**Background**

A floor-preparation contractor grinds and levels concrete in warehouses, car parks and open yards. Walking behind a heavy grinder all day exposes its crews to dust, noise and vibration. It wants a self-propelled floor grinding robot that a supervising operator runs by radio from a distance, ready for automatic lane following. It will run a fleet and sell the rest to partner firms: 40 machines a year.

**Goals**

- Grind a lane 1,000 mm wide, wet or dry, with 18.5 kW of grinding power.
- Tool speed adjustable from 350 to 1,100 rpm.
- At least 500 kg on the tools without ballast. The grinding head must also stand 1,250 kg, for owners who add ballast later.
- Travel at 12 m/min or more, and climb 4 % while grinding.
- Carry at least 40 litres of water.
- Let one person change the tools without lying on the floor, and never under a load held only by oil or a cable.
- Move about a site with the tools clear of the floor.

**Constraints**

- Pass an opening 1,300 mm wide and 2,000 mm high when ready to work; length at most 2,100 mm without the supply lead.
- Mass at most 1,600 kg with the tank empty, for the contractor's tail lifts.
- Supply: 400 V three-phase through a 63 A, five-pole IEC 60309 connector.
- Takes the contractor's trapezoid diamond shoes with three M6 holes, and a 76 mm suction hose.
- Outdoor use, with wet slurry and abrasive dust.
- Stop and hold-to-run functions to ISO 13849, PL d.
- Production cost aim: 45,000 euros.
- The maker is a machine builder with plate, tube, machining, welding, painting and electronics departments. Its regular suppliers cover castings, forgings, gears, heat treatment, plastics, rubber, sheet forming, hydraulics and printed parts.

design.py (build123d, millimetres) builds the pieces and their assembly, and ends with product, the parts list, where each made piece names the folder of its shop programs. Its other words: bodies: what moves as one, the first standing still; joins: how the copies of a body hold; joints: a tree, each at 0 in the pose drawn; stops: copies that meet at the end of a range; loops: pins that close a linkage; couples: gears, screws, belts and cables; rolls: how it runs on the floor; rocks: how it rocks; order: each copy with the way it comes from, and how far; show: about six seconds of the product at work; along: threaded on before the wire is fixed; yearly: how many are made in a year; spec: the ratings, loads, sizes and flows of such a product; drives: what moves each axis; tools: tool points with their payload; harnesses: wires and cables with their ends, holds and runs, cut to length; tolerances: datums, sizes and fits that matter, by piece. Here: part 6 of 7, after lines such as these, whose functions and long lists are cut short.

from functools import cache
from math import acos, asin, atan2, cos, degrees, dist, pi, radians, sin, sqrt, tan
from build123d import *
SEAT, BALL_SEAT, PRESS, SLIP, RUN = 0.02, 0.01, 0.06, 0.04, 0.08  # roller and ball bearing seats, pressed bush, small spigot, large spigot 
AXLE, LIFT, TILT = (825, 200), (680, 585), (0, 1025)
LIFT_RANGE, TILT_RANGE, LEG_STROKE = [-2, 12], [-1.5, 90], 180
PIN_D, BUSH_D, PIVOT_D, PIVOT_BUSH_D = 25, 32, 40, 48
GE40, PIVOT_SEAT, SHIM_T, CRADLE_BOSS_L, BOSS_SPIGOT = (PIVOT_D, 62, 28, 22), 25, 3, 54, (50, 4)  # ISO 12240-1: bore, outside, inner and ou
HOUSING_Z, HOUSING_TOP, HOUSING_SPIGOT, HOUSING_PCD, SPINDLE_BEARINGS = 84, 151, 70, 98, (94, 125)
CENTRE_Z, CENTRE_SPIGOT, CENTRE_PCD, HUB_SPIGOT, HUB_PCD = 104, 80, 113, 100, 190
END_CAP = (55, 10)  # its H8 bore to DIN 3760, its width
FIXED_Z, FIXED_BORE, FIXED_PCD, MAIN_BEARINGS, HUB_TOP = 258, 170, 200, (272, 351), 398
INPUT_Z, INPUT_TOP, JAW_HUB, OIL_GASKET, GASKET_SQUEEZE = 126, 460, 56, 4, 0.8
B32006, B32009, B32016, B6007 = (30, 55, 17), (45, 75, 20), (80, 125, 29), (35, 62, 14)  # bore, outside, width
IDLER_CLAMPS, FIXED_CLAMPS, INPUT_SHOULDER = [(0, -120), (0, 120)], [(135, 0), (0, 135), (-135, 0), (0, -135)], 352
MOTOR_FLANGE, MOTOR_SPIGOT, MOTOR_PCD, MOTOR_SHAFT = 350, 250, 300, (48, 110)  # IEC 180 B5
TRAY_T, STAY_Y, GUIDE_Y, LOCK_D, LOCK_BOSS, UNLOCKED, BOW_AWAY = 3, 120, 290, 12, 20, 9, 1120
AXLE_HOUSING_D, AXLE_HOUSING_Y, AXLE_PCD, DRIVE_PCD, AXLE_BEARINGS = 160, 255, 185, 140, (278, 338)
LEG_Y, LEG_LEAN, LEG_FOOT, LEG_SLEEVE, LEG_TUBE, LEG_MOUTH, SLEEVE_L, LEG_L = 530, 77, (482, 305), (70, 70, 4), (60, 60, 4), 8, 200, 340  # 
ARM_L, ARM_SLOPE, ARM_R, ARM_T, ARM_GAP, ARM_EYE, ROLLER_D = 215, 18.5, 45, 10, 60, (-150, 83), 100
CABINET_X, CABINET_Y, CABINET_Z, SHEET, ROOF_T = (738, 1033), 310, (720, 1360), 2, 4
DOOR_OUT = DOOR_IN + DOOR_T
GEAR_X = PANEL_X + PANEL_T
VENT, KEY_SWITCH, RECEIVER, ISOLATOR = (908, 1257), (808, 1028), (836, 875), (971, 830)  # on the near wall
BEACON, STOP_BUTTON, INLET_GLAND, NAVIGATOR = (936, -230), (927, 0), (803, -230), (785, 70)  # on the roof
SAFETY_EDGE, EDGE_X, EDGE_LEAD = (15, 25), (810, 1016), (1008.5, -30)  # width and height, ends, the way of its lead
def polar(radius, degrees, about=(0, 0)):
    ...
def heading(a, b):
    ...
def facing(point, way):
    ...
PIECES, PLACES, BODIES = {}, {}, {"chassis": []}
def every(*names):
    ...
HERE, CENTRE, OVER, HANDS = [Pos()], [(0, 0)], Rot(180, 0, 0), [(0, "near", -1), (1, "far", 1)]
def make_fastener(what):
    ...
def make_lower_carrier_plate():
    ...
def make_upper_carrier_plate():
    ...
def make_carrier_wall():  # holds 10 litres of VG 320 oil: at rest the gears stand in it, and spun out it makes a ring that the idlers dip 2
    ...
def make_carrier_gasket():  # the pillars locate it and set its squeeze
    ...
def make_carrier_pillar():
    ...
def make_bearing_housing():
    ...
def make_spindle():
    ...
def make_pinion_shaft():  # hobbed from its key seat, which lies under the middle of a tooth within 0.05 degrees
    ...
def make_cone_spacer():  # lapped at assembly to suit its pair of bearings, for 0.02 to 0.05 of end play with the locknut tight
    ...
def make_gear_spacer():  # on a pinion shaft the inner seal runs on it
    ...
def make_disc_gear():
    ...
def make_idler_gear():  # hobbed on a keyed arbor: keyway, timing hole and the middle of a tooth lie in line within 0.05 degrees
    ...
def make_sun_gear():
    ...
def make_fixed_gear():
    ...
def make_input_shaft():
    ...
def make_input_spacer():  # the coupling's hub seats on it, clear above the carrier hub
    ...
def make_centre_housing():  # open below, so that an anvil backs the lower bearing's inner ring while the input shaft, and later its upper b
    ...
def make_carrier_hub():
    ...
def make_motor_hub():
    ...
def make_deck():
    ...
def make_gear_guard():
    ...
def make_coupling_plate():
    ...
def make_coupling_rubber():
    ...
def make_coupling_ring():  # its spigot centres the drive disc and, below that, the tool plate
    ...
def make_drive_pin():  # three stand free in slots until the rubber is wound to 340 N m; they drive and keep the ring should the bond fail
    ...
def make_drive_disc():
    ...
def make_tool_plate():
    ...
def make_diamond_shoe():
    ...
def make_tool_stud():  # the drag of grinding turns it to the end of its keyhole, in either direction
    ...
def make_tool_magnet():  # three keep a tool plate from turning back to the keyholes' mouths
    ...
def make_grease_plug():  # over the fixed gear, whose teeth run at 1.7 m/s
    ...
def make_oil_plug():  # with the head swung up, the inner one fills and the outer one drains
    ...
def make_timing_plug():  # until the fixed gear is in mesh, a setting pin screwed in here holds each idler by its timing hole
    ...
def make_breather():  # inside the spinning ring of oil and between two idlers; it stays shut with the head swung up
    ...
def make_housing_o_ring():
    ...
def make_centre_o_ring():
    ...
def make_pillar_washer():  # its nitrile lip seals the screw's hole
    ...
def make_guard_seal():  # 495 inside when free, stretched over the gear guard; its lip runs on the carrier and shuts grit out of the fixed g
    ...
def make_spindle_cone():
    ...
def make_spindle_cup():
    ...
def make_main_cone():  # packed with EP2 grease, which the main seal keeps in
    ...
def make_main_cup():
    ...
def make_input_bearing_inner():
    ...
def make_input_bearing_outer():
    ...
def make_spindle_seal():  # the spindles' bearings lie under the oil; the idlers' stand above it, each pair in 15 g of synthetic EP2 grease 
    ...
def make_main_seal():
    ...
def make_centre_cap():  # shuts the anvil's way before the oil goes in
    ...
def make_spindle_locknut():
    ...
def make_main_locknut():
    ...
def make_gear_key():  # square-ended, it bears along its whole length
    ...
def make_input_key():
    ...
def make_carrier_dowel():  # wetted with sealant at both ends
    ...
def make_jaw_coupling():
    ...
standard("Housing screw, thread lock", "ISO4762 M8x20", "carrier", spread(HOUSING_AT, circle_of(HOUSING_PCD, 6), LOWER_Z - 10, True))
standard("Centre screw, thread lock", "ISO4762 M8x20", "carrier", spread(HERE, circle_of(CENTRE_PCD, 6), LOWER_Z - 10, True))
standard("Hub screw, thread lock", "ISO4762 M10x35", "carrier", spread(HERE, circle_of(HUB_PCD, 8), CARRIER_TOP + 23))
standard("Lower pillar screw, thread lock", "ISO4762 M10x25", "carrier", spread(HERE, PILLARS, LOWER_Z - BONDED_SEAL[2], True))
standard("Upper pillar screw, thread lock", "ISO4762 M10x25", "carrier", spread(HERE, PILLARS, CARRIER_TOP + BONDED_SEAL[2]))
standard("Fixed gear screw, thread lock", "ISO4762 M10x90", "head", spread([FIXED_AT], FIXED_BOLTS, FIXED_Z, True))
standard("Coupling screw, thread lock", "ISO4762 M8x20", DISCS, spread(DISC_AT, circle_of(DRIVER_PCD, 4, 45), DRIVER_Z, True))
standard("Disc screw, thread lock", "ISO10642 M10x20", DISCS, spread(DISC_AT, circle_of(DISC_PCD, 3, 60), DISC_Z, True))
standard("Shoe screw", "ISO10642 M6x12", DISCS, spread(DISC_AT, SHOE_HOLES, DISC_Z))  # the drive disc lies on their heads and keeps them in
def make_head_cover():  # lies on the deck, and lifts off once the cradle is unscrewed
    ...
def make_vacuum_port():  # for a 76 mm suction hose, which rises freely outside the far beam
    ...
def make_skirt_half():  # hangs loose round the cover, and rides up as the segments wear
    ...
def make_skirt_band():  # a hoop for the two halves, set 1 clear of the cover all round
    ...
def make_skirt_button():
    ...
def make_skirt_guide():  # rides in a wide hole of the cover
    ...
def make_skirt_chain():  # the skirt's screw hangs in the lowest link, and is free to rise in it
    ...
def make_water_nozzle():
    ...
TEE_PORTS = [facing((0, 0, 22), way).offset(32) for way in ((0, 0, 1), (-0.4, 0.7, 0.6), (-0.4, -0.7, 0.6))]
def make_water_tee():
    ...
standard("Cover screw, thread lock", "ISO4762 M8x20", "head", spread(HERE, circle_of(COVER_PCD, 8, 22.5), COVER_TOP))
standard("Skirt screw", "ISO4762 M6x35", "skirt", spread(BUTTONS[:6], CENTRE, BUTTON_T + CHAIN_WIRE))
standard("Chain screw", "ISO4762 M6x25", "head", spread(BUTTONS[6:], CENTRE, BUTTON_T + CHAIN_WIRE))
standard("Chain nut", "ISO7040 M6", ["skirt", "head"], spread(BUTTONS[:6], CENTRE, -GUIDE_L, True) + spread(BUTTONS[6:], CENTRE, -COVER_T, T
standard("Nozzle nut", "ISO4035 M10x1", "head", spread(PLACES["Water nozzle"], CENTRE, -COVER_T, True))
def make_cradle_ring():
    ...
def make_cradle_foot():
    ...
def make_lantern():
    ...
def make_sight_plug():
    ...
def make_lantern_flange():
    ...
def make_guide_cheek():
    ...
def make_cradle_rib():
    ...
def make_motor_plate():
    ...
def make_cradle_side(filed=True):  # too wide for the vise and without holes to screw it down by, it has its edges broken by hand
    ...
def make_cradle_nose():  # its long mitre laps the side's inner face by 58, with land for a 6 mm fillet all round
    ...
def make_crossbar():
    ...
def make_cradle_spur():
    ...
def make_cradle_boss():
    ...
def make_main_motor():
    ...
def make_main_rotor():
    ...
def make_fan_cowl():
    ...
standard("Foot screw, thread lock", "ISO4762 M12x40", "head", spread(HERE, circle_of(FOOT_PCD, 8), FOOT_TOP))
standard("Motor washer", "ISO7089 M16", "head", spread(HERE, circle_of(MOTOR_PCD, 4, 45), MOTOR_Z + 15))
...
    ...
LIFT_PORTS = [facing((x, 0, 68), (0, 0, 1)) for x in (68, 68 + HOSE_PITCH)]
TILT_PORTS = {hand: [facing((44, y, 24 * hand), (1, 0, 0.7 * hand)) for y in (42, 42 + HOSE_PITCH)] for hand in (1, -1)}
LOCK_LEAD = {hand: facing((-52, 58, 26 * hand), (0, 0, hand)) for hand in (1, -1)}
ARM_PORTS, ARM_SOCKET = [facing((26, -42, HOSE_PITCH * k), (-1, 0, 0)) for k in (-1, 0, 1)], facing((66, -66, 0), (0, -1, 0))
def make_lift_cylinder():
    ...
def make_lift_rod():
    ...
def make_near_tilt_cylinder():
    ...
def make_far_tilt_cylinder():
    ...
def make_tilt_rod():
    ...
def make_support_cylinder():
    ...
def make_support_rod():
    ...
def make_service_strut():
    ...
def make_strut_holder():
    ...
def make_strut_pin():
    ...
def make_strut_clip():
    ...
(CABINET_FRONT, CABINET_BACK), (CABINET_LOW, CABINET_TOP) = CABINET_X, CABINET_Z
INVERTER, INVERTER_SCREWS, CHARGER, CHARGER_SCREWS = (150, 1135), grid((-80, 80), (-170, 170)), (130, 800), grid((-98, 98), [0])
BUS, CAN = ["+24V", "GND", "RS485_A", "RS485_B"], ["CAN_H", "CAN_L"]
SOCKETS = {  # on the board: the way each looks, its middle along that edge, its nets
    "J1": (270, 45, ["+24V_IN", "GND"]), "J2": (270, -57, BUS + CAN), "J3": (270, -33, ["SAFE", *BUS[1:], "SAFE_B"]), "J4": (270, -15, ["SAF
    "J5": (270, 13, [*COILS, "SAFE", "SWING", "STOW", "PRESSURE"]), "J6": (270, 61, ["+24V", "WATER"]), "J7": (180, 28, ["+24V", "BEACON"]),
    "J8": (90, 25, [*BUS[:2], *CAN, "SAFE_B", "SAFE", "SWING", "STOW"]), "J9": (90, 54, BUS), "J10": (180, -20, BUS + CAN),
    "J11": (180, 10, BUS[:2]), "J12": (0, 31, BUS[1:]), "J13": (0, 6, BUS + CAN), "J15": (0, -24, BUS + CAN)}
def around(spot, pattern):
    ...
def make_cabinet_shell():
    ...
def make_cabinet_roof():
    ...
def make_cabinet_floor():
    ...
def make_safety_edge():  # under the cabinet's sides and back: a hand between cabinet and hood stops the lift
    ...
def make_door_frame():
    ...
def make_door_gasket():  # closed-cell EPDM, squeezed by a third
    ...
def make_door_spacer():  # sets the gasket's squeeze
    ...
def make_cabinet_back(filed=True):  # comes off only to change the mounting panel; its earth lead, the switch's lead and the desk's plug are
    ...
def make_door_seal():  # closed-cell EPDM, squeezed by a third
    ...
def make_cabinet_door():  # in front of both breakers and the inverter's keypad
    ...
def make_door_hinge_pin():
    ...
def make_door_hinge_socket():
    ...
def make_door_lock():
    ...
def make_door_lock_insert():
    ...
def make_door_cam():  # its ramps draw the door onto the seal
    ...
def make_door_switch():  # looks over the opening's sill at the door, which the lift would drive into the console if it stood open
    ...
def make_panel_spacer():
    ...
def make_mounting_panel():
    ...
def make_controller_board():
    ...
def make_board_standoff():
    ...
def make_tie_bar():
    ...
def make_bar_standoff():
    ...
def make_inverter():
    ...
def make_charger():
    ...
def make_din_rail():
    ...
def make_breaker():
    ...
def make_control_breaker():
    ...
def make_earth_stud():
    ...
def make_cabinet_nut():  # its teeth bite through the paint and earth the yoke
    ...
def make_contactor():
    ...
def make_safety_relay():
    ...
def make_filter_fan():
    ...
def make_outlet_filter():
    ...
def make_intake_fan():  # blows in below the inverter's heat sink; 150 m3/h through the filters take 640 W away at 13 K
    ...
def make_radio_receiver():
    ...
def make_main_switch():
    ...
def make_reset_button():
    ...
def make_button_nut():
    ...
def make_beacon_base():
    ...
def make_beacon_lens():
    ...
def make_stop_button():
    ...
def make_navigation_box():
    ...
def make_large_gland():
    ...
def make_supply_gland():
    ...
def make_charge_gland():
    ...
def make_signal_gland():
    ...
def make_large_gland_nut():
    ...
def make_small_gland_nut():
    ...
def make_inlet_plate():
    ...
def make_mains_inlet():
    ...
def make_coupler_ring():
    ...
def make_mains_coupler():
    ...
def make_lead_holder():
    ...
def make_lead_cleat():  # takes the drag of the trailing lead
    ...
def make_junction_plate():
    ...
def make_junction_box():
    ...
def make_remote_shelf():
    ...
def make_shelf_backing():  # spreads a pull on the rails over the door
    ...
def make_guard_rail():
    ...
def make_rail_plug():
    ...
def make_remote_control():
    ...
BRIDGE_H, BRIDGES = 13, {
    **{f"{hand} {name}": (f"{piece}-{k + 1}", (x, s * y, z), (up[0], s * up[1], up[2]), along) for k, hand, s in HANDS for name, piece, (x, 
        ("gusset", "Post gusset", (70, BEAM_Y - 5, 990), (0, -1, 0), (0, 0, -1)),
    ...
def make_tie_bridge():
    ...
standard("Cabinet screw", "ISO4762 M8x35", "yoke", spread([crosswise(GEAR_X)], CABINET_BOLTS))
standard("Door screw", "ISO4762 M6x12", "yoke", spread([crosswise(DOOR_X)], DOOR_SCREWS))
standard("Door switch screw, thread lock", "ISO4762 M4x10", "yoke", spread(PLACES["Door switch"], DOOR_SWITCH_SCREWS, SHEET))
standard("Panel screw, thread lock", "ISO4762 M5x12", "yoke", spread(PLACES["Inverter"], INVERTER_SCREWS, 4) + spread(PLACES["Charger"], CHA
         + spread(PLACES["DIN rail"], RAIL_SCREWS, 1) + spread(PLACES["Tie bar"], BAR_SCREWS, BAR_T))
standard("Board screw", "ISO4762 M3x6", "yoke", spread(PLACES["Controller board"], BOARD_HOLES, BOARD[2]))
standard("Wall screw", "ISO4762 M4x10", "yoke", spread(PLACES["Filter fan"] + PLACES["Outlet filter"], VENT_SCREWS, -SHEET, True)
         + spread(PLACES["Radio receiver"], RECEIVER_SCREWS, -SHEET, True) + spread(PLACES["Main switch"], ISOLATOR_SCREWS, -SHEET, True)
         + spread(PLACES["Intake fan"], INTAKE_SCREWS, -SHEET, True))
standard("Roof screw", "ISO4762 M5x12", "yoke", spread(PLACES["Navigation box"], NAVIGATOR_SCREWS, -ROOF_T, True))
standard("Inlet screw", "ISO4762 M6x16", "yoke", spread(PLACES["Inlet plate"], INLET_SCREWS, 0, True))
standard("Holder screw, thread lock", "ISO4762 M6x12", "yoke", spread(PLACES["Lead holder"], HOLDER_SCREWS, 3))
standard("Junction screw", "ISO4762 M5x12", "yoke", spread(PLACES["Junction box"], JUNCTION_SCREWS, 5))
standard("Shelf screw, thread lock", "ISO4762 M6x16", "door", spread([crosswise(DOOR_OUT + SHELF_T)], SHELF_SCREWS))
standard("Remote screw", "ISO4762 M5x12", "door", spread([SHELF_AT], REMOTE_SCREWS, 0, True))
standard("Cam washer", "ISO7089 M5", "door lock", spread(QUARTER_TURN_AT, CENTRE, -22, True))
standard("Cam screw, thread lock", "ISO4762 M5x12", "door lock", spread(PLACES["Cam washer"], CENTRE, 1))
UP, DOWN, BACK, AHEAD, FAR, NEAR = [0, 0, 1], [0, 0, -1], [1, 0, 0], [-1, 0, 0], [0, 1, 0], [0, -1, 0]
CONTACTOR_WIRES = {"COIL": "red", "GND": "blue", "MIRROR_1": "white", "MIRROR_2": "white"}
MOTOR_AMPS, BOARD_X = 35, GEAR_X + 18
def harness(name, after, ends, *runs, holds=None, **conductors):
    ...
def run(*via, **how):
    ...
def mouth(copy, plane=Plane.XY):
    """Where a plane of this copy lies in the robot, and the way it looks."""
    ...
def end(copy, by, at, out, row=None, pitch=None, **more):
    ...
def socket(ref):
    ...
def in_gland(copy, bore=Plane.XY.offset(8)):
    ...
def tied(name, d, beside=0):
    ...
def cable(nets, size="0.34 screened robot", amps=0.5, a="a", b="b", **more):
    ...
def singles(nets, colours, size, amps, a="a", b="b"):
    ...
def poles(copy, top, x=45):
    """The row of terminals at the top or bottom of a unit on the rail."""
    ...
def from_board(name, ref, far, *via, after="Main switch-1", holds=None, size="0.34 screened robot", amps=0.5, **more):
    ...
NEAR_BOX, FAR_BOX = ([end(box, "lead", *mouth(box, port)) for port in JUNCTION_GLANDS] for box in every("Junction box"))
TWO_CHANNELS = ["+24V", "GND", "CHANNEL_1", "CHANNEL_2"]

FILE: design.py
for name, gland_, copy, lead, way in (
        ("Tilt encoder", FAR_BOX[2], "Angle encoder-1", facing((ENCODER_L, 0, ENCODER_T / 2), BACK), [(15, 344, 660)]),
        ("Lift encoder", FAR_BOX[4], "Angle encoder-2", facing((ENCODER_L, 0, ENCODER_T / 2), BACK), ["lift encoder"]),
        ("Bow switch", FAR_BOX[0], "Bow switch-1", Plane.YX.offset(36), [(20, 344, 520), (-35, 330, 440)]),
        ("Near foot encoder", NEAR_BOX[5], "Support cylinder-1", ARM_SOCKET, [(370, -375, 570), (335, -435, 590), (300, -500, 590)]),
        ("Far foot encoder", FAR_BOX[3], "Support cylinder-2", ARM_SOCKET, [(370, 375, 570), (335, 435, 590), (300, 500, 590)])):
    harness(name, "Junction screw-4", {"a": gland_, "b": end(copy, "lead", *mouth(copy, lead))}, run("a", *way, "b"),
            holds={tie: tied(tie, 4.5) for tie in way if tie in BRIDGES}, cables=cable(TWO_CHANNELS, "0.25 robot", 0.1, d=4.5))
for (_, hand, s), gland_ in zip(HANDS, (NEAR_BOX[0], FAR_BOX[1])):
    cylinder = f"{hand.title()} tilt cylinder-1"
    harness(f"{hand.title()} lock valve", "Junction screw-4", {"a": gland_, "b": end(cylinder, "lead", *mouth(cylinder, LOCK_LEAD[-s]))},
            run("a", (0, 340 * s, 625), "post", (-90, 320 * s, 800), (-175, 325 * s, 790), "b"),
            holds={"post": tied(f"{hand} lock", 5)}, cables=cable(["LOCK_PLUS", "LOCK_MINUS"], "0.5 robot", 0.35, d=5))
harness("Edge sensor", "Junction screw-1", {"a": NEAR_BOX[2], "b": end("Edge sensor-1", "M12 4", *mouth("Edge sensor-1", facing((-4, -55, 38), (1, 0, 0))))},
        run("a", (10, -352, 510), (90, -358, 445), (300, -390, 500), (540, -465, 545), (605, -530, 532), "leg", (430, -578, 490), (470, -580, 420), "b"),
        holds={"leg": tied("leg", 7)}, cables=cable(BUS, "0.34 grey screened robot", d=7))
harness("Head switch", "Junction screw-1", {"a": NEAR_BOX[1], "b": end("Head switch-1", "lead", (113, 15 - GUIDE_Y, 470), DOWN)},
        run("a", (-45, -350, 520), (10, -335, 395), "b"), cables=cable(["+24V", "GND", "HEAD_DOWN"], "0.5 grey", d=7))
harness("Aerial", "Roof screw-1", {"a": end("Navigation box-1", "lead", (NAVIGATOR[0] - 128, 0, CABINET_TOP + 121), AHEAD), "b": end("Navigation box-1", "lead", (NAVIGATOR[0] - 78, 70, CABINET_TOP + 45), AHEAD)},
        run("a", (612, 35, 1442), "b"), cables=[{"kind": "white coax", "d": 7, "from": "a", "to": "b"}])

# ---------------------------------------------------------------- signals within the cabinet
from_board("Beacon", "J7", end("Beacon base-1", "lead", (*BEACON, CABINET_TOP - 12), DOWN), (800, -262, 1075), (925, -225, 1150), size="0.5")
from_board("Fan", "J11", end("Filter fan-1", "lead", (VENT[0] + 30, 12 - CABINET_Y, VENT[1] - 57), DOWN), (830, -262, 995), (925, -295, 1080), size="0.5")
from_board("Receiver", "J10", end("Radio receiver-1", "lead", (RECEIVER[0], 12 - CABINET_Y, RECEIVER[1]), FAR), (790, -270, 970), (865, -215, 940))
from_board("Navigation", "J9", end("Navigation box-1", "lead", (*around(NAVIGATOR, [(35, -55)])[0], CABINET_TOP - 14), DOWN), (BOARD_X, -20, 1130), (790, 32, 1220))
from_board("Inverter bus", "J12", end("Inverter-1", "pluggable 3.81 3", (835, INVERTER[0] - 95, 1080), NEAR, UP, keyed="coding pins"))
harness("Inverter STO", "Breaker-1", {"a": end("Safety relay-1", "ferrule", (GEAR_X + 97, -3, 1188), BACK, FAR, 6), "b": end("Inverter-1", "ferrule", (905, INVERTER[0] - 95, 1160), NEAR, UP, 6)},
        run("a", "b"), wires=singles(["STO_1", "GND", "STO_2"], {"STO_1": "red", "GND": "blue", "STO_2": "red"}, "0.5 mm2", 0.1))
from_board("Remote control", "J13", end("Remote control-1", "lead", (DOOR_OUT + 80, 120, 1225), FAR), (860, 15, 1025), (975, 40, 1000), "back", (985, 160, 1200), "gland",
           holds={"back": {**tied("back", 6), "after": "@back"}, "gland": in_gland("Signal gland-6")}, d=6)
harness("Stop circuit", "Main switch-1", {"a": socket("J8"), "b": {**poles("Safety relay-1", -1, 40), "pitch": 5}}, run("a", (790, -55, 1135), "b", dressed=True),
        wires=singles(SOCKETS["J8"][2], dict.fromkeys(SOCKETS["J8"][2], "dark blue"), "0.75 mm2", 2))
harness("Stop button", "Main switch-1", {"a": end("Stop button-1", "screw", (*STOP_BUTTON, CABINET_TOP - 30), DOWN, FAR, 4), "b": end("Safety relay-1", "ferrule", (GEAR_X + 97, -3, 1260), BACK, FAR, 6)},
        run("a", "b"), cables=cable(["S11", "S12", "S21", "S22"], "0.5", 0.1))
harness("Reset button", "Main switch-1", {"a": end("Reset button-1", "screw", (KEY_SWITCH[0], 32 - CABINET_Y, KEY_SWITCH[1]), FAR, UP, 6), "b": {**poles("Safety relay-1", -1, 80), "pitch": 6}},
        run("a", (830, -80, 1050), "b"), cables=cable(["S33", "S34"], "0.5", 0.1))
harness("Safety edge", "Main switch-1", {"a": end("Safety edge-1", "lead", (*EDGE_LEAD, CABINET_LOW + ROOF_T + 6), UP), "b": {**poles("Safety relay-1", -1, 62), "pitch": 6}},
        run("a", (960, -30, 880), (850, -20, 1020), "b"), cables=cable(["S41", "S42", "S51", "S52"], "0.25", 0.1, d=4.5))
harness("Door switch", "Main switch-1", {"a": end("Door switch-1", "lead", *mouth("Door switch-1", facing((0, -20, -12), DOWN))), "b": {**poles("Safety relay-1", -1, 92), "pitch": 6}},
        run("a", (970, -10, 1080), (890, -10, 1060), "b"), cables=cable(TWO_CHANNELS, "0.25", 0.1, d=4.5))
for k in range(2):
    harness(f"Contactor coil {k + 1}", "Breaker-1", {"a": end("Safety relay-1", "ferrule", (GEAR_X + 115, -3, 1213 + 24 * k), BACK, UP, 5),
                                                     "b": end(f"Contactor-{k + 1}", "ferrule", (GEAR_X + 120, -121 + 64 * k, 1213 + 24 * k), BACK, UP, 5)},
            run("a", "b"), wires=singles(CONTACTOR_WIRES, CONTACTOR_WIRES, "0.75 mm2", 0.3))


# ================================================================ hoses
# The head comes down by its weight with the tilt valve in float, and grinds in float too while the radio's stick is held: it swings freely on its pivots and lies flat on the floor
# The rod sides of its cylinders then breathe through the return pipe, which lies open to the tank except while the feet are drawn in, and that is allowed only with the head down
# With the tools stopped or stalled, or once a lip in the floor trips the head by a degree, the lock valves shut in the oil on both sides: the head is held square and slides
def union(copy, plane):
    return end(copy, "fitting", *mouth(copy, plane))


def hose(name, a, b, *via, kind="hydraulic hose DN5", d=11, **holds):
    harness(f"{name} hose", "Pipe clamp screw-1", {"a": a, "b": b}, run("a", *via, "b"), holds=holds, cables=[{"kind": f"black {kind}", "d": d, "from": "a", "to": "b"}])


def down_the_console(y):
    return (1254, y, 925), (1200, y, 878), (1166, y, 800), (1166, y, 640)


TILT_TEE, SUPPORT_TEE, RETURN_TEE = ([union(tee, p) for p in UNION_PORTS] for tee in every("Pipe union"))
PACK, VALVE, WATER = ([union(copy, p) for p in ports] for copy, ports in (("Power pack-1", PACK_PORTS), ("Valve bank-1", VALVE_PORTS), ("Water tee-1", TEE_PORTS)))
for k, hand, s in HANDS:
    title = hand.title()
    tilt, support = [union(f"{title} tilt cylinder-1", p) for p in TILT_PORTS[-s]], [union(f"Support cylinder-{k + 1}", p) for p in ARM_PORTS[::-s]]
    crossing = lambda x, z: [(x, 250, z), (x, -230, z)] * k
    for j, (name, far_end, way) in enumerate((("tilt", TILT_TEE[k], ["upright", *crossing(722, 682)] if k else [(560, -338, 675)]), ("tilt return", support[0], [(370, 380 * s, 710)]))):
        ties = {place: tied(f"{hand} {place}", 11, (6 - 12 * j) * s) for place in ("gusset", "post", "beam", way[0]) if isinstance(place, str)}
        arch = (-292 - 16 * j, 282 * s, 1040), (-230 - 10 * j, 285 * s, 1175 + 12 * j), (-90, 272 * s, 1205 + 16 * j), (40 + 10 * j, 260 * s, 1120)
        hose(f"{title} {name}", tilt[j], far_end, *arch, "gusset", "post", "beam", *way, **ties)
    hose(f"{title} support", support[2], SUPPORT_TEE[k], (490, 535 * s, 690), (600, 430 * s, 680), *crossing(712, 660))
    hose(f"{title} support return", support[1], RETURN_TEE[1 - k], (490, 515 * s, 678), (600, 420 * s, 660), *crossing(694, 660), (715, -340, 625) if k else (740, -425, 600))
    hose(f"{title} nozzle", WATER[2 - k], union(f"Water nozzle-{2 - k}", Plane.XY.offset(24)), (-290, 125 * s, 480), (-400, 200 * s, 470), kind="water hose DN10", d=14)
    hose(f"Lift {k + 1}", VALVE[k + 1], union("Lift cylinder-1", LIFT_PORTS[1 - k]), *down_the_console(23 * k - 222), (1110, 23 * k - 202, 480), (990, 23 * k - 185, 408), (890, 23 * k - 172, 368))
    hose(f"Hand pump {k + 1}", union("Hand pump-1", PUMP_PORTS[k]), PACK[2 + k], (1190, 157 + 26 * k, 580), (1110, 80 + 20 * k, 580 - 26 * k))
hose("Tank", union("Valve head-1", VALVE_OUTLET), PACK[0], (1338, -350, 1105), (1315, -312, 1005), *down_the_console(-273), (1140, -190, 574), (1080, -55, 580),
     kind="hydraulic hose DN6", d=14)
hose("Pressure", VALVE[0], PACK[1], *down_the_console(-250), (1135, -140, 555), (1080, -40, 548))
hose("Water", union("Water pump-1", facing((0, 45, -25), FAR)), WATER[0], (455, 205, 606), (360, 260, 660), "loop", (50, 240, 790), "cradle", (20, 212, 1120), (-100, 165, 1070),
     (-130, 155, 800), (-165, 160, 630), (-198, 30, 480), kind="water hose DN10", d=14, loop=tied("water beam", 14), cradle=tied("water cradle", 14))

if __name__ == "__main__":
    assembly = Compound(children=[
        *[at * make_lower_carrier_plate() for at in PLACES["Lower carrier plate"]],  # Lower carrier plate
        *[at * make_upper_carrier_plate() for at in PLACES["Upper carrier plate"]],  # Upper carrier plate
        *[at * make_carrier_wall() for at in PLACES["Carrier wall"]],  # Carrier wall
        *[at * make_carrier_gasket() for at in PLACES["Carrier gasket"]],  # Carrier gasket
        *[at * make_carrier_pillar() for at in PLACES["Carrier pillar"]],  # Carrier pillar
        *[at * make_bearing_housing() for at in PLACES["Bearing housing"]],  # Bearing housing
        *[at * make_spindle() for at in PLACES["Spindle"]],  # Spindle
        *[at * make_pinion_shaft() for at in PLACES["Pinion shaft"]],  # Pinion shaft
        *[at * make_cone_spacer() for at in PLACES["Cone spacer"]],  # Cone spacer
        *[at * make_gear_spacer() for at in PLACES["Gear spacer"]],  # Gear spacer
        *[at * make_disc_gear() for at in PLACES["Disc gear"]],  # Disc gear
        *[at * make_idler_gear() for at in PLACES["Idler gear"]],  # Idler gear
        *[at * make_sun_gear() for at in PLACES["Sun gear"]],  # Sun gear
        *[at * make_fixed_gear() for at in PLACES["Fixed gear"]],  # Fixed gear
        *[at * make_input_shaft() for at in PLACES["Input shaft"]],  # Input shaft
        *[at * make_input_spacer() for at in PLACES["Input spacer"]],  # Input spacer
        *[at * make_centre_housing() for at in PLACES["Centre housing"]],  # Centre housing
        *[at * make_carrier_hub() for at in PLACES["Carrier hub"]],  # Carrier hub
        *[at * make_motor_hub() for at in PLACES["Motor hub"]],  # Motor hub
        *[at * make_deck() for at in PLACES["Deck"]],  # Deck
        *[at * make_gear_guard() for at in PLACES["Gear guard"]],  # Gear guard
        *[at * make_coupling_plate() for at in PLACES["Coupling plate"]],  # Coupling plate
        *[at * make_coupling_rubber() for at in PLACES["Coupling rubber"]],  # Coupling rubber
        *[at * make_coupling_ring() for at in PLACES["Coupling ring"]],  # Coupling ring
        *[at * make_drive_pin() for at in PLACES["Drive pin, thread lock"]],  # Drive pin, thread lock
        *[at * make_drive_disc() for at in PLACES["Drive disc"]],  # Drive disc
        *[at * make_tool_plate() for at in PLACES["Tool plate"]],  # Tool plate
        *[at * make_diamond_shoe() for at in PLACES["Diamond shoe"]],  # Diamond shoe
        *[at * make_tool_stud() for at in PLACES["Tool stud, thread lock"]],  # Tool stud, thread lock
        *[at * make_tool_magnet() for at in PLACES["Tool magnet"]],  # Tool magnet
        *[at * make_grease_plug() for at in PLACES["Grease plug"]],  # Grease plug
        *[at * make_oil_plug() for at in PLACES["Oil plug"]],  # Oil plug
        *[at * make_timing_plug() for at in PLACES["Timing plug"]],  # Timing plug
        *[at * make_breather() for at in PLACES["Breather"]],  # Breather
        *[at * make_housing_o_ring() for at in PLACES["Housing O-ring"]],  # Housing O-ring
        *[at * make_centre_o_ring() for at in PLACES["Centre O-ring"]],  # Centre O-ring
        *[at * make_pillar_washer() for at in PLACES["Pillar washer"]],  # Pillar washer
        *[at * make_guard_seal() for at in PLACES["Guard seal"]],  # Guard seal
        *[at * make_spindle_cone() for at in PLACES["Spindle cone"]],  # Spindle cone
        *[at * make_spindle_cup() for at in PLACES["Spindle cup"]],  # Spindle cup
        *[at * make_main_cone() for at in PLACES["Main cone"]],  # Main cone
        *[at * make_main_cup() for at in PLACES["Main cup"]],  # Main cup
        *[at * make_input_bearing_inner() for at in PLACES["Input bearing inner"]],  # Input bearing inner
        *[at * make_input_bearing_outer() for at in PLACES["Input bearing outer"]],  # Input bearing outer
        *[at * make_spindle_seal() for at in PLACES["Spindle seal"]],  # Spindle seal
        *[at * make_main_seal() for at in PLACES["Main seal"]],  # Main seal
        *[at * make_centre_cap() for at in PLACES["Centre cap"]],  # Centre cap
        *[at * make_spindle_locknut() for at in PLACES["Spindle locknut"]],  # Spindle locknut
        *[at * make_main_locknut() for at in PLACES["Main locknut"]],  # Main locknut
        *[at * make_gear_key() for at in PLACES["Gear key"]],  # Gear key
        *[at * make_input_key() for at in PLACES["Input key"]],  # Input key
        *[at * make_carrier_dowel() for at in PLACES["Carrier dowel"]],  # Carrier dowel
        *[at * make_jaw_coupling() for at in PLACES["Jaw coupling"]],  # Jaw coupling
        *[at * make_fastener(PIECES["Housing screw, thread lock"]["bought"]) for at in PLACES["Housing screw, thread lock"]],  # Housing screw, thread lock
        *[at * make_fastener(PIECES["Centre screw, thread lock"]["bought"]) for at in PLACES["Centre screw, thread lock"]],  # Centre screw, thread lock
        *[at * make_fastener(PIECES["Hub screw, thread lock"]["bought"]) for at in PLACES["Hub screw, thread lock"]],  # Hub screw, thread lock
        *[at * make_fastener(PIECES["Lower pillar screw, thread lock"]["bought"]) for at in PLACES["Lower pillar screw, thread lock"]],  # Lower pillar screw, thread lock
        *[at * make_fastener(PIECES["Upper pillar screw, thread lock"]["bought"]) for at in PLACES["Upper pillar screw, thread lock"]],  # Upper pillar screw, thread lock
        *[at * make_fastener(PIECES["Fixed gear screw, thread lock"]["bought"]) for at in PLACES["Fixed gear screw, thread lock"]],  # Fixed gear screw, thread lock
        *[at * make_fastener(PIECES["Coupling screw, thread lock"]["bought"]) for at in PLACES["Coupling screw, thread lock"]],  # Coupling screw, thread lock
        *[at * make_fastener(PIECES["Disc screw, thread lock"]["bought"]) for at in PLACES["Disc screw, thread lock"]],  # Disc screw, thread lock
        *[at * make_fastener(PIECES["Shoe screw"]["bought"]) for at in PLACES["Shoe screw"]],  # Shoe screw
        *[at * make_head_cover() for at in PLACES["Head cover"]],  # Head cover
        *[at * make_vacuum_port() for at in PLACES["Vacuum port"]],  # Vacuum port
        *[at * make_skirt_half() for at in PLACES["Skirt half"]],  # Skirt half
        *[at * make_skirt_band() for at in PLACES["Skirt band"]],  # Skirt band
        *[at * make_skirt_button() for at in PLACES["Skirt button"]],  # Skirt button
        *[at * make_skirt_guide() for at in PLACES["Skirt guide"]],  # Skirt guide
        *[at * make_skirt_chain() for at in PLACES["Skirt chain"]],  # Skirt chain
        *[at * make_water_nozzle() for at in PLACES["Water nozzle"]],  # Water nozzle
        *[at * make_water_tee() for at in PLACES["Water tee"]],  # Water tee
        *[at * make_fastener(PIECES["Cover screw, thread lock"]["bought"]) for at in PLACES["Cover screw, thread lock"]],  # Cover screw, thread lock
        *[at * make_fastener(PIECES["Skirt screw"]["bought"]) for at in PLACES["Skirt screw"]],  # Skirt screw
        *[at * make_fastener(PIECES["Chain screw"]["bought"]) for at in PLACES["Chain screw"]],  # Chain screw
        *[at * make_fastener(PIECES["Chain nut"]["bought"]) for at in PLACES["Chain nut"]],  # Chain nut
        *[at * make_fastener(PIECES["Nozzle nut"]["bought"]) for at in PLACES["Nozzle nut"]],  # Nozzle nut
        *[at * make_cradle_ring() for at in PLACES["Cradle ring"]],  # Cradle ring
        *[at * make_cradle_foot() for at in PLACES["Cradle foot"]],  # Cradle foot
        *[at * make_lantern() for at in PLACES["Lantern"]],  # Lantern
        *[at * make_sight_plug() for at in PLACES["Sight plug"]],  # Sight plug
        *[at * make_lantern_flange() for at in PLACES["Lantern flange"]],  # Lantern flange
        *[at * make_guide_cheek() for at in PLACES["Guide cheek"]],  # Guide cheek
        *[at * make_cradle_rib() for at in PLACES["Cradle rib"]],  # Cradle rib
        *[at * make_motor_plate() for at in PLACES["Motor plate"]],  # Motor plate
        *[at * make_cradle_side() for at in PLACES["Cradle side"]],  # Cradle side
        *[at * make_cradle_nose() for at in PLACES["Cradle nose"]],  # Cradle nose
        *[at * make_crossbar() for at in PLACES["Crossbar"]],  # Crossbar
        *[at * make_cradle_spur() for at in PLACES["Cradle spur"]],  # Cradle spur
        *[at * make_cradle_boss() for at in PLACES["Cradle boss"]],  # Cradle boss
        *[at * make_main_motor() for at in PLACES["Main motor"]],  # Main motor
        *[at * make_main_rotor() for at in PLACES["Main rotor"]],  # Main rotor
        *[at * make_fan_cowl() for at in PLACES["Fan cowl"]],  # Fan cowl
        *[at * make_fastener(PIECES["Foot screw, thread lock"]["bought"]) for at in PLACES["Foot screw, thread lock"]],  # Foot screw, thread lock
        *[at * make_fastener(PIECES["Motor washer"]["bought"]) for at in PLACES["Motor washer"]],  # Motor washer
        *[at * make_fastener(PIECES["Motor bolt, thread lock"]["bought"]) for at in PLACES["Motor bolt, thread lock"]],  # Motor bolt, thread lock
        *[at * make_chassis_side() for at in PLACES["Chassis side"]],  # Chassis side
        *[at * make_chassis_floor() for at in PLACES["Chassis floor"]],  # Chassis floor
        *[at * make_front_plate() for at in PLACES["Front plate"]],  # Front plate
        *[at * make_bulkhead() for at in PLACES["Bulkhead"]],  # Bulkhead
        *[at * make_battery_shelf() for at in PLACES["Battery shelf"]],  # Battery shelf
        *[at * make_rear_plate() for at in PLACES["Rear plate"]],  # Rear plate
        *[at * make_battery_hatch() for at in PLACES["Battery hatch"]],  # Battery hatch
        *[at * make_rear_step() for at in PLACES["Rear step"]],  # Rear step
        *[at * make_step_stay() for at in PLACES["Step stay"]],  # Step stay
        *[at * make_side_band() for at in PLACES["Side band"]],  # Side band
        *[at * make_lashing_lug() for at in PLACES["Lashing lug"]],  # Lashing lug
        *[at * make_hinge_ear() for at in PLACES["Hinge ear"]],  # Hinge ear
        *[at * make_anchor_lug() for at in PLACES["Anchor lug"]],  # Anchor lug
        *[at * make_hood_grommet() for at in PLACES["Hood grommet"]],  # Hood grommet
        *[at * make_hood_trim() for at in PLACES["Hood trim"]],  # Hood trim
        *[at * make_hood() for at in PLACES["Hood"]],  # Hood
        *[at * make_hood_lid() for at in PLACES["Hood lid"]],  # Hood lid
        *[at * make_column() for at in PLACES["Column"]],  # Column
        *[at * make_column_shim() for at in PLACES["Column shim"]],  # Column shim
        *[at * make_console_beam() for at in PLACES["Console beam"]],  # Console beam
        *[at * make_console_panel() for at in PLACES["Console panel"]],  # Console panel
        *[at * make_pipe_tab() for at in PLACES["Pipe tab"]],  # Pipe tab
        *[at * make_tab_packer() for at in PLACES["Tab packer"]],  # Tab packer
        *[at * make_pipe_clamp() for at in PLACES["Pipe clamp"]],  # Pipe clamp
        *[at * make_tilt_pipe() for at in PLACES["Tilt pipe"]],  # Tilt pipe
        *[at * make_support_pipe() for at in PLACES["Support pipe"]],  # Support pipe
        *[at * make_return_pipe() for at in PLACES["Return pipe"]],  # Return pipe
        *[at * make_pipe_union() for at in PLACES["Pipe union"]],  # Pipe union
        *[at * make_valve_bank() for at in PLACES["Valve bank"]],  # Valve bank
        *[at * make_valve_head() for at in PLACES["Valve head"]],  # Valve head
        *[at * make_valve_lever() for at in PLACES["Valve lever"]],  # Valve lever
        *[at * make_hand_pump() for at in PLACES["Hand pump"]],  # Hand pump
        *[at * make_power_pack() for at in PLACES["Power pack"]],  # Power pack
        *[at * make_battery() for at in PLACES["Battery"]],  # Battery
        *[at * make_battery_switch() for at in PLACES["Battery switch"]],  # Battery switch
        *[at * make_battery_frame() for at in PLACES["Battery frame"]],  # Battery frame
        *[at * make_battery_clamp() for at in PLACES["Battery clamp"]],  # Battery clamp
        *[at * make_wheel_driver() for at in PLACES["Wheel driver"]],  # Wheel driver
        *[at * make_fuse_block() for at in PLACES["Fuse block"]],  # Fuse block
        *[at * make_fastener(PIECES["Column bolt"]["bought"]) for at in PLACES["Column bolt"]],  # Column bolt
        *[at * make_fastener(PIECES["Hood screw"]["bought"]) for at in PLACES["Hood screw"]],  # Hood screw
        *[at * make_fastener(PIECES["Pipe clamp screw"]["bought"]) for at in PLACES["Pipe clamp screw"]],  # Pipe clamp screw
        *[at * make_fastener(PIECES["Valve screw"]["bought"]) for at in PLACES["Valve screw"]],  # Valve screw
        *[at * make_fastener(PIECES["Hand pump screw"]["bought"]) for at in PLACES["Hand pump screw"]],  # Hand pump screw
        *[at * make_fastener(PIECES["Master screw"]["bought"]) for at in PLACES["Master screw"]],  # Master screw
        *[at * make_fastener(PIECES["Hatch screw"]["bought"]) for at in PLACES["Hatch screw"]],  # Hatch screw
        *[at * make_fastener(PIECES["Pack screw"]["bought"]) for at in PLACES["Pack screw"]],  # Pack screw
        *[at * make_fastener(PIECES["Battery bolt, thread lock"]["bought"]) for at in PLACES["Battery bolt, thread lock"]],  # Battery bolt, thread lock
        *[at * make_fastener(PIECES["Driver screw"]["bought"]) for at in PLACES["Driver screw"]],  # Driver screw
        *[at * make_fastener(PIECES["Fuse block screw"]["bought"]) for at in PLACES["Fuse block screw"]],  # Fuse block screw
        *[at * make_axle_housing() for at in PLACES["Axle housing"]],  # Axle housing
        *[at * make_stub_axle() for at in PLACES["Stub axle"]],  # Stub axle
        *[at * make_axle_spacer() for at in PLACES["Axle spacer"]],  # Axle spacer
        *[at * make_axle_cone() for at in PLACES["Axle cone"]],  # Axle cone
        *[at * make_axle_cup() for at in PLACES["Axle cup"]],  # Axle cup
        *[at * make_axle_seal() for at in PLACES["Axle seal"]],  # Axle seal
        *[at * make_axle_locknut() for at in PLACES["Axle locknut"]],  # Axle locknut
        *[at * make_axle_key() for at in PLACES["Axle key"]],  # Axle key
        *[at * make_wheel_gearmotor() for at in PLACES["Wheel gearmotor"]],  # Wheel gearmotor
        *[at * make_gearmotor_output() for at in PLACES["Gearmotor output"]],  # Gearmotor output
        *[at * make_tyre() for at in PLACES["Tyre"]],  # Tyre
        *[at * make_rim() for at in PLACES["Rim"]],  # Rim
        *[at * make_fastener(PIECES["Axle housing screw, thread lock"]["bought"]) for at in PLACES["Axle housing screw, thread lock"]],  # Axle housing screw, thread lock
        *[at * make_fastener(PIECES["Gearmotor screw, thread lock"]["bought"]) for at in PLACES["Gearmotor screw, thread lock"]],  # Gearmotor screw, thread lock
        *[at * make_fastener(PIECES["Wheel screw, thread lock"]["bought"]) for at in PLACES["Wheel screw, thread lock"]],  # Wheel screw, thread lock
        *[at * make_yoke_beam() for at in PLACES["Yoke beam"]],  # Yoke beam
        *[at * make_bolt_sleeve() for at in PLACES["Bolt sleeve"]],  # Bolt sleeve
        *[at * make_cross_tube() for at in PLACES["Cross tube"]],  # Cross tube
        *[at * make_tie_tube() for at in PLACES["Tie tube"]],  # Tie tube
        *[at * make_hinge_lug() for at in PLACES["Hinge lug"]],  # Hinge lug
        *[at * make_lift_lever() for at in PLACES["Lift lever"]],  # Lift lever
        *[at * make_upright() for at in PLACES["Upright"]],  # Upright
        *[at * make_link_sleeve() for at in PLACES["Link sleeve"]],  # Link sleeve
        *[at * make_upright_cap() for at in PLACES["Upright cap"]],  # Upright cap
        *[at * make_top_tube() for at in PLACES["Top tube"]],  # Top tube
        *[at * make_cabinet_rail() for at in PLACES["Cabinet rail"]],  # Cabinet rail
        *[at * make_guide_plate() for at in PLACES["Guide plate"]],  # Guide plate
        *[at * make_head_switch() for at in PLACES["Head switch"]],  # Head switch
        *[at * make_guide_pad() for at in PLACES["Guide pad"]],  # Guide pad
        *[at * make_bow_leg() for at in PLACES["Bow leg"]],  # Bow leg
        *[at * make_bow_nose() for at in PLACES["Bow nose"]],  # Bow nose
        *[at * make_bow_strip() for at in PLACES["Bow strip"]],  # Bow strip
        *[at * make_bow_switch() for at in PLACES["Bow switch"]],  # Bow switch
        *[at * make_fastener(PIECES["Strip screw"]["bought"]) for at in PLACES["Strip screw"]],  # Strip screw
        *[at * make_bow_corner() for at in PLACES["Bow corner"]],  # Bow corner
        *[at * make_bow_front() for at in PLACES["Bow front"]],  # Bow front
        *[at * make_bow_socket() for at in PLACES["Bow socket"]],  # Bow socket
        *[at * make_bow_gusset() for at in PLACES["Bow gusset"]],  # Bow gusset
        *[at * make_lock_boss() for at in PLACES["Lock boss"]],  # Lock boss
        *[at * make_lock_body() for at in PLACES["Lock body"]],  # Lock body
        *[at * make_lock_pin() for at in PLACES["Lock pin"]],  # Lock pin
        *[at * make_stowage_socket() for at in PLACES["Stowage socket"]],  # Stowage socket
        *[at * make_castor_arm() for at in PLACES["Castor arm"]],  # Castor arm
        *[at * make_castor_leg() for at in PLACES["Castor leg"]],  # Castor leg
        *[at * make_castor_packer() for at in PLACES["Castor packer"]],  # Castor packer
        *[at * make_castor_plate() for at in PLACES["Castor plate"]],  # Castor plate
        *[at * make_transport_castor() for at in PLACES["Transport castor"]],  # Transport castor
        *[at * make_transport_wheel() for at in PLACES["Transport wheel"]],  # Transport wheel
        *[at * make_socket_pin() for at in PLACES["Socket pin"]],  # Socket pin
        *[at * make_socket_clip() for at in PLACES["Socket clip"]],  # Socket clip
        *[at * make_fastener(PIECES["Castor screw, thread lock"]["bought"]) for at in PLACES["Castor screw, thread lock"]],  # Castor screw, thread lock
        *[at * make_saddle() for at in PLACES["Saddle"]],  # Saddle
        *[at * make_post() for at in PLACES["Post"]],  # Post
        *[at * make_link() for at in PLACES["Link"]],  # Link
        *[at * make_link_plate() for at in PLACES["Link plate"]],  # Link plate
        *[at * make_post_boss() for at in PLACES["Post boss"]],  # Post boss
        *[at * make_pivot_bearing_inner() for at in PLACES["Pivot bearing inner"]],  # Pivot bearing inner
        *[at * make_pivot_bearing_outer() for at in PLACES["Pivot bearing outer"]],  # Pivot bearing outer
        *[at * make_pivot_shim() for at in PLACES["Pivot shim"]],  # Pivot shim
        *[at * make_post_gusset() for at in PLACES["Post gusset"]],  # Post gusset
        *[at * make_horn() for at in PLACES["Horn"]],  # Horn
        *[at * make_trunnion_block() for at in PLACES["Trunnion block"]],  # Trunnion block
        *[at * make_pivot_bush() for at in PLACES["Pivot bush"]],  # Pivot bush
        *[at * make_pivot_pin() for at in PLACES["Pivot pin"]],  # Pivot pin
        *[at * make_eye_pin() for at in PLACES["Eye pin"]],  # Eye pin
        *[at * make_encoder_pad() for at in PLACES["Encoder pad"]],  # Encoder pad
        *[at * make_encoder_tab() for at in PLACES["Encoder tab"]],  # Encoder tab
        *[at * make_angle_encoder() for at in PLACES["Angle encoder"]],  # Angle encoder
        *[at * make_encoder_magnet() for at in PLACES["Encoder magnet, thread lock"]],  # Encoder magnet, thread lock
        *[at * make_fastener(PIECES["Encoder screw, thread lock"]["bought"]) for at in PLACES["Encoder screw, thread lock"]],  # Encoder screw, thread lock
        *[at * make_tank() for at in PLACES["Tank"]],  # Tank
        *[at * make_tank_cap() for at in PLACES["Tank cap"]],  # Tank cap
        *[at * make_tank_tray() for at in PLACES["Tank tray"]],  # Tank tray
        *[at * make_tank_stay() for at in PLACES["Tank stay"]],  # Tank stay
        *[at * make_tank_outlet() for at in PLACES["Tank outlet"]],  # Tank outlet
        *[at * make_fill_elbow() for at in PLACES["Fill elbow"]],  # Fill elbow
        *[at * make_water_pump() for at in PLACES["Water pump"]],  # Water pump
        *[at * make_fastener(PIECES["Saddle bolt, thread lock"]["bought"]) for at in PLACES["Saddle bolt, thread lock"]],  # Saddle bolt, thread lock
        *[at * make_fastener(PIECES["Saddle nut"]["bought"]) for at in PLACES["Saddle nut"]],  # Saddle nut
        *[at * make_fastener(PIECES["Link screw, thread lock"]["bought"]) for at in PLACES["Link screw, thread lock"]],  # Link screw, thread lock
        *[at * make_fastener(PIECES["Pad washer"]["bought"]) for at in PLACES["Pad washer"]],  # Pad washer
        *[at * make_fastener(PIECES["Pad screw"]["bought"]) for at in PLACES["Pad screw"]],  # Pad screw
        *[at * make_fastener(PIECES["Switch screw"]["bought"]) for at in PLACES["Switch screw"]],  # Switch screw
        *[at * make_fastener(PIECES["Stay screw, thread lock"]["bought"]) for at in PLACES["Stay screw, thread lock"]],  # Stay screw, thread lock
        *[at * make_fastener(PIECES["Pivot screw, thread lock"]["bought"]) for at in PLACES["Pivot screw, thread lock"]],  # Pivot screw, thread lock
        *[at * make_fastener(PIECES["Eye screw, thread lock"]["bought"]) for at in PLACES["Eye screw, thread lock"]],  # Eye screw, thread lock
        *[at * make_leg_flange() for at in PLACES["Leg flange"]],  # Leg flange
        *[at * make_outrigger() for at in PLACES["Outrigger"]],  # Outrigger
        *[at * make_leg_sleeve() for at in PLACES["Leg sleeve"]],  # Leg sleeve
        *[at * make_leg_tube() for at in PLACES["Leg tube"]],  # Leg tube
        *[at * make_leg_slide() for at in PLACES["Leg slide"]],  # Leg slide
        *[at * make_leg_cap() for at in PLACES["Leg cap"]],  # Leg cap
        *[at * make_leg_lug() for at in PLACES["Leg lug"]],  # Leg lug
        *[at * make_leg_foot() for at in PLACES["Leg foot"]],  # Leg foot
        *[at * make_heel_boss() for at in PLACES["Heel boss"]],  # Heel boss
        *[at * make_arm_plate() for at in PLACES["Arm plate"]],  # Arm plate
        *[at * make_arm_web() for at in PLACES["Arm web"]],  # Arm web
        *[at * make_arm_lug() for at in PLACES["Arm lug"]],  # Arm lug
        *[at * make_support_roller() for at in PLACES["Support roller"]],  # Support roller
        *[at * make_edge_sensor() for at in PLACES["Edge sensor"]],  # Edge sensor
        *[at * make_fastener(PIECES["Leg screw, thread lock"]["bought"]) for at in PLACES["Leg screw, thread lock"]],  # Leg screw, thread lock
        *[at * make_fastener(PIECES["Sensor screw, thread lock"]["bought"]) for at in PLACES["Sensor screw, thread lock"]],  # Sensor screw, thread lock
        *[at * make_short_pin() for at in PLACES["Short pin"]],  # Short pin
        *[at * make_long_pin() for at in PLACES["Long pin"]],  # Long pin
        *[at * make_pin_circlip() for at in PLACES["Pin circlip"]],  # Pin circlip
        *[at * make_trunnion_circlip() for at in PLACES["Trunnion circlip"]],  # Trunnion circlip
        *[at * make_hinge_bush() for at in PLACES["Hinge bush"]],  # Hinge bush
        *[at * make_grease_nipple() for at in PLACES["Grease nipple"]],  # Grease nipple
        *[at * make_lift_cylinder() for at in PLACES["Lift cylinder"]],  # Lift cylinder
        *[at * make_lift_rod() for at in PLACES["Lift rod"]],  # Lift rod
        *[at * make_near_tilt_cylinder() for at in PLACES["Near tilt cylinder"]],  # Near tilt cylinder
        *[at * make_far_tilt_cylinder() for at in PLACES["Far tilt cylinder"]],  # Far tilt cylinder
        *[at * make_tilt_rod() for at in PLACES["Tilt rod"]],  # Tilt rod
        *[at * make_support_cylinder() for at in PLACES["Support cylinder"]],  # Support cylinder
        *[at * make_support_rod() for at in PLACES["Support rod"]],  # Support rod
        *[at * make_service_strut() for at in PLACES["Service strut"]],  # Service strut
        *[at * make_strut_holder() for at in PLACES["Strut holder"]],  # Strut holder
        *[at * make_strut_pin() for at in PLACES["Strut pin"]],  # Strut pin
        *[at * make_strut_clip() for at in PLACES["Strut clip"]],  # Strut clip
        *[at * make_cabinet_shell() for at in PLACES["Cabinet shell"]],  # Cabinet shell
        *[at * make_cabinet_roof() for at in PLACES["Cabinet roof"]],  # Cabinet roof
        *[at * make_cabinet_floor() for at in PLACES["Cabinet floor"]],  # Cabinet floor
        *[at * make_safety_edge() for at in PLACES["Safety edge"]],  # Safety edge
        *[at * make_door_frame() for at in PLACES["Door frame"]],  # Door frame
        *[at * make_door_gasket() for at in PLACES["Door gasket"]],  # Door gasket
        *[at * make_door_spacer() for at in PLACES["Door spacer"]],  # Door spacer
        *[at * make_cabinet_back() for at in PLACES["Cabinet back"]],  # Cabinet back
        *[at * make_door_seal() for at in PLACES["Door seal"]],  # Door seal
        *[at * make_cabinet_door() for at in PLACES["Cabinet door"]],  # Cabinet door
        *[at * make_door_hinge_pin() for at in PLACES["Door hinge pin"]],  # Door hinge pin
        *[at * make_door_hinge_socket() for at in PLACES["Door hinge socket"]],  # Door hinge socket
        *[at * make_door_lock() for at in PLACES["Door lock"]],  # Door lock
        *[at * make_door_lock_insert() for at in PLACES["Door lock insert"]],  # Door lock insert
        *[at * make_door_cam() for at in PLACES["Door cam"]],  # Door cam
        *[at * make_door_switch() for at in PLACES["Door switch"]],  # Door switch
        *[at * make_panel_spacer() for at in PLACES["Panel spacer"]],  # Panel spacer
        *[at * make_mounting_panel() for at in PLACES["Mounting panel"]],  # Mounting panel
        *[at * make_controller_board() for at in PLACES["Controller board"]],  # Controller board
        *[at * make_board_standoff() for at in PLACES["Board standoff"]],  # Board standoff
        *[at * make_tie_bar() for at in PLACES["Tie bar"]],  # Tie bar
        *[at * make_bar_standoff() for at in PLACES["Bar standoff"]],  # Bar standoff
        *[at * make_inverter() for at in PLACES["Inverter"]],  # Inverter
        *[at * make_charger() for at in PLACES["Charger"]],  # Charger
        *[at * make_din_rail() for at in PLACES["DIN rail"]],  # DIN rail
        *[at * make_breaker() for at in PLACES["Breaker"]],  # Breaker
        *[at * make_control_breaker() for at in PLACES["Control breaker"]],  # Control breaker
        *[at * make_earth_stud() for at in PLACES["Earth stud"]],  # Earth stud
        *[at * make_cabinet_nut() for at in PLACES["Cabinet nut"]],  # Cabinet nut
        *[at * make_contactor() for at in PLACES["Contactor"]],  # Contactor
        *[at * make_safety_relay() for at in PLACES["Safety relay"]],  # Safety relay
        *[at * make_filter_fan() for at in PLACES["Filter fan"]],  # Filter fan
        *[at * make_outlet_filter() for at in PLACES["Outlet filter"]],  # Outlet filter
        *[at * make_intake_fan() for at in PLACES["Intake fan"]],  # Intake fan
        *[at * make_radio_receiver() for at in PLACES["Radio receiver"]],  # Radio receiver
        *[at * make_main_switch() for at in PLACES["Main switch"]],  # Main switch
        *[at * make_reset_button() for at in PLACES["Reset button"]],  # Reset button
        *[at * make_button_nut() for at in PLACES["Button nut"]],  # Button nut
        *[at * make_beacon_base() for at in PLACES["Beacon base"]],  # Beacon base
        *[at * make_beacon_lens() for at in PLACES["Beacon lens"]],  # Beacon lens
        *[at * make_stop_button() for at in PLACES["Stop button"]],  # Stop button
        *[at * make_navigation_box() for at in PLACES["Navigation box"]],  # Navigation box
        *[at * make_large_gland() for at in PLACES["Large gland"]],  # Large gland
        *[at * make_supply_gland() for at in PLACES["Supply gland"]],  # Supply gland
        *[at * make_charge_gland() for at in PLACES["Charge gland"]],  # Charge gland
        *[at * make_signal_gland() for at in PLACES["Signal gland"]],  # Signal gland
        *[at * make_large_gland_nut() for at in PLACES["Large gland nut"]],  # Large gland nut
        *[at * make_small_gland_nut() for at in PLACES["Small gland nut"]],  # Small gland nut
        *[at * make_inlet_plate() for at in PLACES["Inlet plate"]],  # Inlet plate
        *[at * make_mains_inlet() for at in PLACES["Mains inlet"]],  # Mains inlet
        *[at * make_coupler_ring() for at in PLACES["Coupler ring"]],  # Coupler ring
        *[at * make_mains_coupler() for at in PLACES["Mains coupler"]],  # Mains coupler
        *[at * make_lead_holder() for at in PLACES["Lead holder"]],  # Lead holder
        *[at * make_lead_cleat() for at in PLACES["Lead cleat"]],  # Lead cleat
        *[at * make_junction_plate() for at in PLACES["Junction plate"]],  # Junction plate
        *[at * make_junction_box() for at in PLACES["Junction box"]],  # Junction box
        *[at * make_remote_shelf() for at in PLACES["Remote shelf"]],  # Remote shelf
        *[at * make_shelf_backing() for at in PLACES["Shelf backing"]],  # Shelf backing
        *[at * make_guard_rail() for at in PLACES["Guard rail"]],  # Guard rail
        *[at * make_rail_plug() for at in PLACES["Rail plug"]],  # Rail plug
        *[at * make_remote_control() for at in PLACES["Remote control"]],  # Remote control
        *[at * make_tie_bridge() for at in PLACES["Tie bridge"]],  # Tie bridge
        *[at * make_fastener(PIECES["Cabinet screw"]["bought"]) for at in PLACES["Cabinet screw"]],  # Cabinet screw
        *[at * make_fastener(PIECES["Door screw"]["bought"]) for at in PLACES["Door screw"]],  # Door screw
        *[at * make_fastener(PIECES["Door switch screw, thread lock"]["bought"]) for at in PLACES["Door switch screw, thread lock"]],  # Door switch screw, thread lock
        *[at * make_fastener(PIECES["Panel screw, thread lock"]["bought"]) for at in PLACES["Panel screw, thread lock"]],  # Panel screw, thread lock
        *[at * make_fastener(PIECES["Board screw"]["bought"]) for at in PLACES["Board screw"]],  # Board screw
        *[at * make_fastener(PIECES["Wall screw"]["bought"]) for at in PLACES["Wall screw"]],  # Wall screw
        *[at * make_fastener(PIECES["Roof screw"]["bought"]) for at in PLACES["Roof screw"]],  # Roof screw
        *[at * make_fastener(PIECES["Inlet screw"]["bought"]) for at in PLACES["Inlet screw"]],  # Inlet screw
        *[at * make_fastener(PIECES["Holder screw, thread lock"]["bought"]) for at in PLACES["Holder screw, thread lock"]],  # Holder screw, thread lock
        *[at * make_fastener(PIECES["Junction screw"]["bought"]) for at in PLACES["Junction screw"]],  # Junction screw
        *[at * make_fastener(PIECES["Shelf screw, thread lock"]["bought"]) for at in PLACES["Shelf screw, thread lock"]],  # Shelf screw, thread lock
        *[at * make_fastener(PIECES["Remote screw"]["bought"]) for at in PLACES["Remote screw"]],  # Remote screw
        *[at * make_fastener(PIECES["Cam washer"]["bought"]) for at in PLACES["Cam washer"]],  # Cam washer
        *[at * make_fastener(PIECES["Cam screw, thread lock"]["bought"]) for at in PLACES["Cam screw, thread lock"]],  # Cam screw, thread lock
    ])


LANDED = 30  # the feet's stroke to the floor


def standing(stroke):
    roller = polar(-stroke, LEG_LEAN, ROLLER)
    tipped = heading(roller, AXLE) - degrees(asin((AXLE[1] - ROLLER_D / 2) / dist(roller, AXLE)))
    lift = LIFT_RANGE[1] * (stroke - LANDED) / (LEG_STROKE - LANDED)
    return {**dict.fromkeys(FEET, stroke), "lift": lift, "tilt": 0, "rock": round(max(tipped, 0), 2)}

SEATS = {  # of the bearings: diameter (negative on a shaft, away from its keyway), place, band; a pair of cones shares one seat
    **{name: [(-size[0] - SEAT, z + 8, "js6") for z in levels] for name, size, levels in (
        ("Spindle", B32006, SPINDLE_BEARINGS[:1]), ("Carrier hub", B32016, MAIN_BEARINGS[:1]), ("Stub axle", B32009, AXLE_BEARINGS[:1]))},
    **{name: [(size[1] - SEAT, z + 8, "JS7") for z in levels] for name, size, levels in (
        ("Bearing housing", B32006, SPINDLE_BEARINGS), ("Motor hub", B32016, MAIN_BEARINGS), ("Axle housing", B32009, AXLE_BEARINGS))},
    "Input shaft": [(-B6007[0] - BALL_SEAT, z + 8, "js6") for z in (INPUT_Z, INPUT_SHOULDER)],
    "Centre housing": [(B6007[1] - BALL_SEAT, INPUT_Z + 8, "JS7"), (END_CAP[0], CENTRE_Z + 8, "H8")]}
BUSH_FITS = {  # diameter, place, band
    "Pivot bush": [(PIVOT_BUSH_D + PRESS, 10, "js6"), (PIVOT_D, 10, "H8")], "Hinge bush": [(BUSH_D + PRESS, 6, "js6"), (PIN_D, 6, "H8")],
    "Post boss": [(GE40[1] - SEAT, 20, "JS7")], "Cradle boss": [(PIVOT_D, 10, "H8")], "Motor plate": [(MOTOR_SPIGOT + RUN, 10, "JS8")],
    "Trunnion block": [(PIVOT_BUSH_D, 10, "H7")], "Hinge ear": [(BUSH_D, 6, "H7")]}
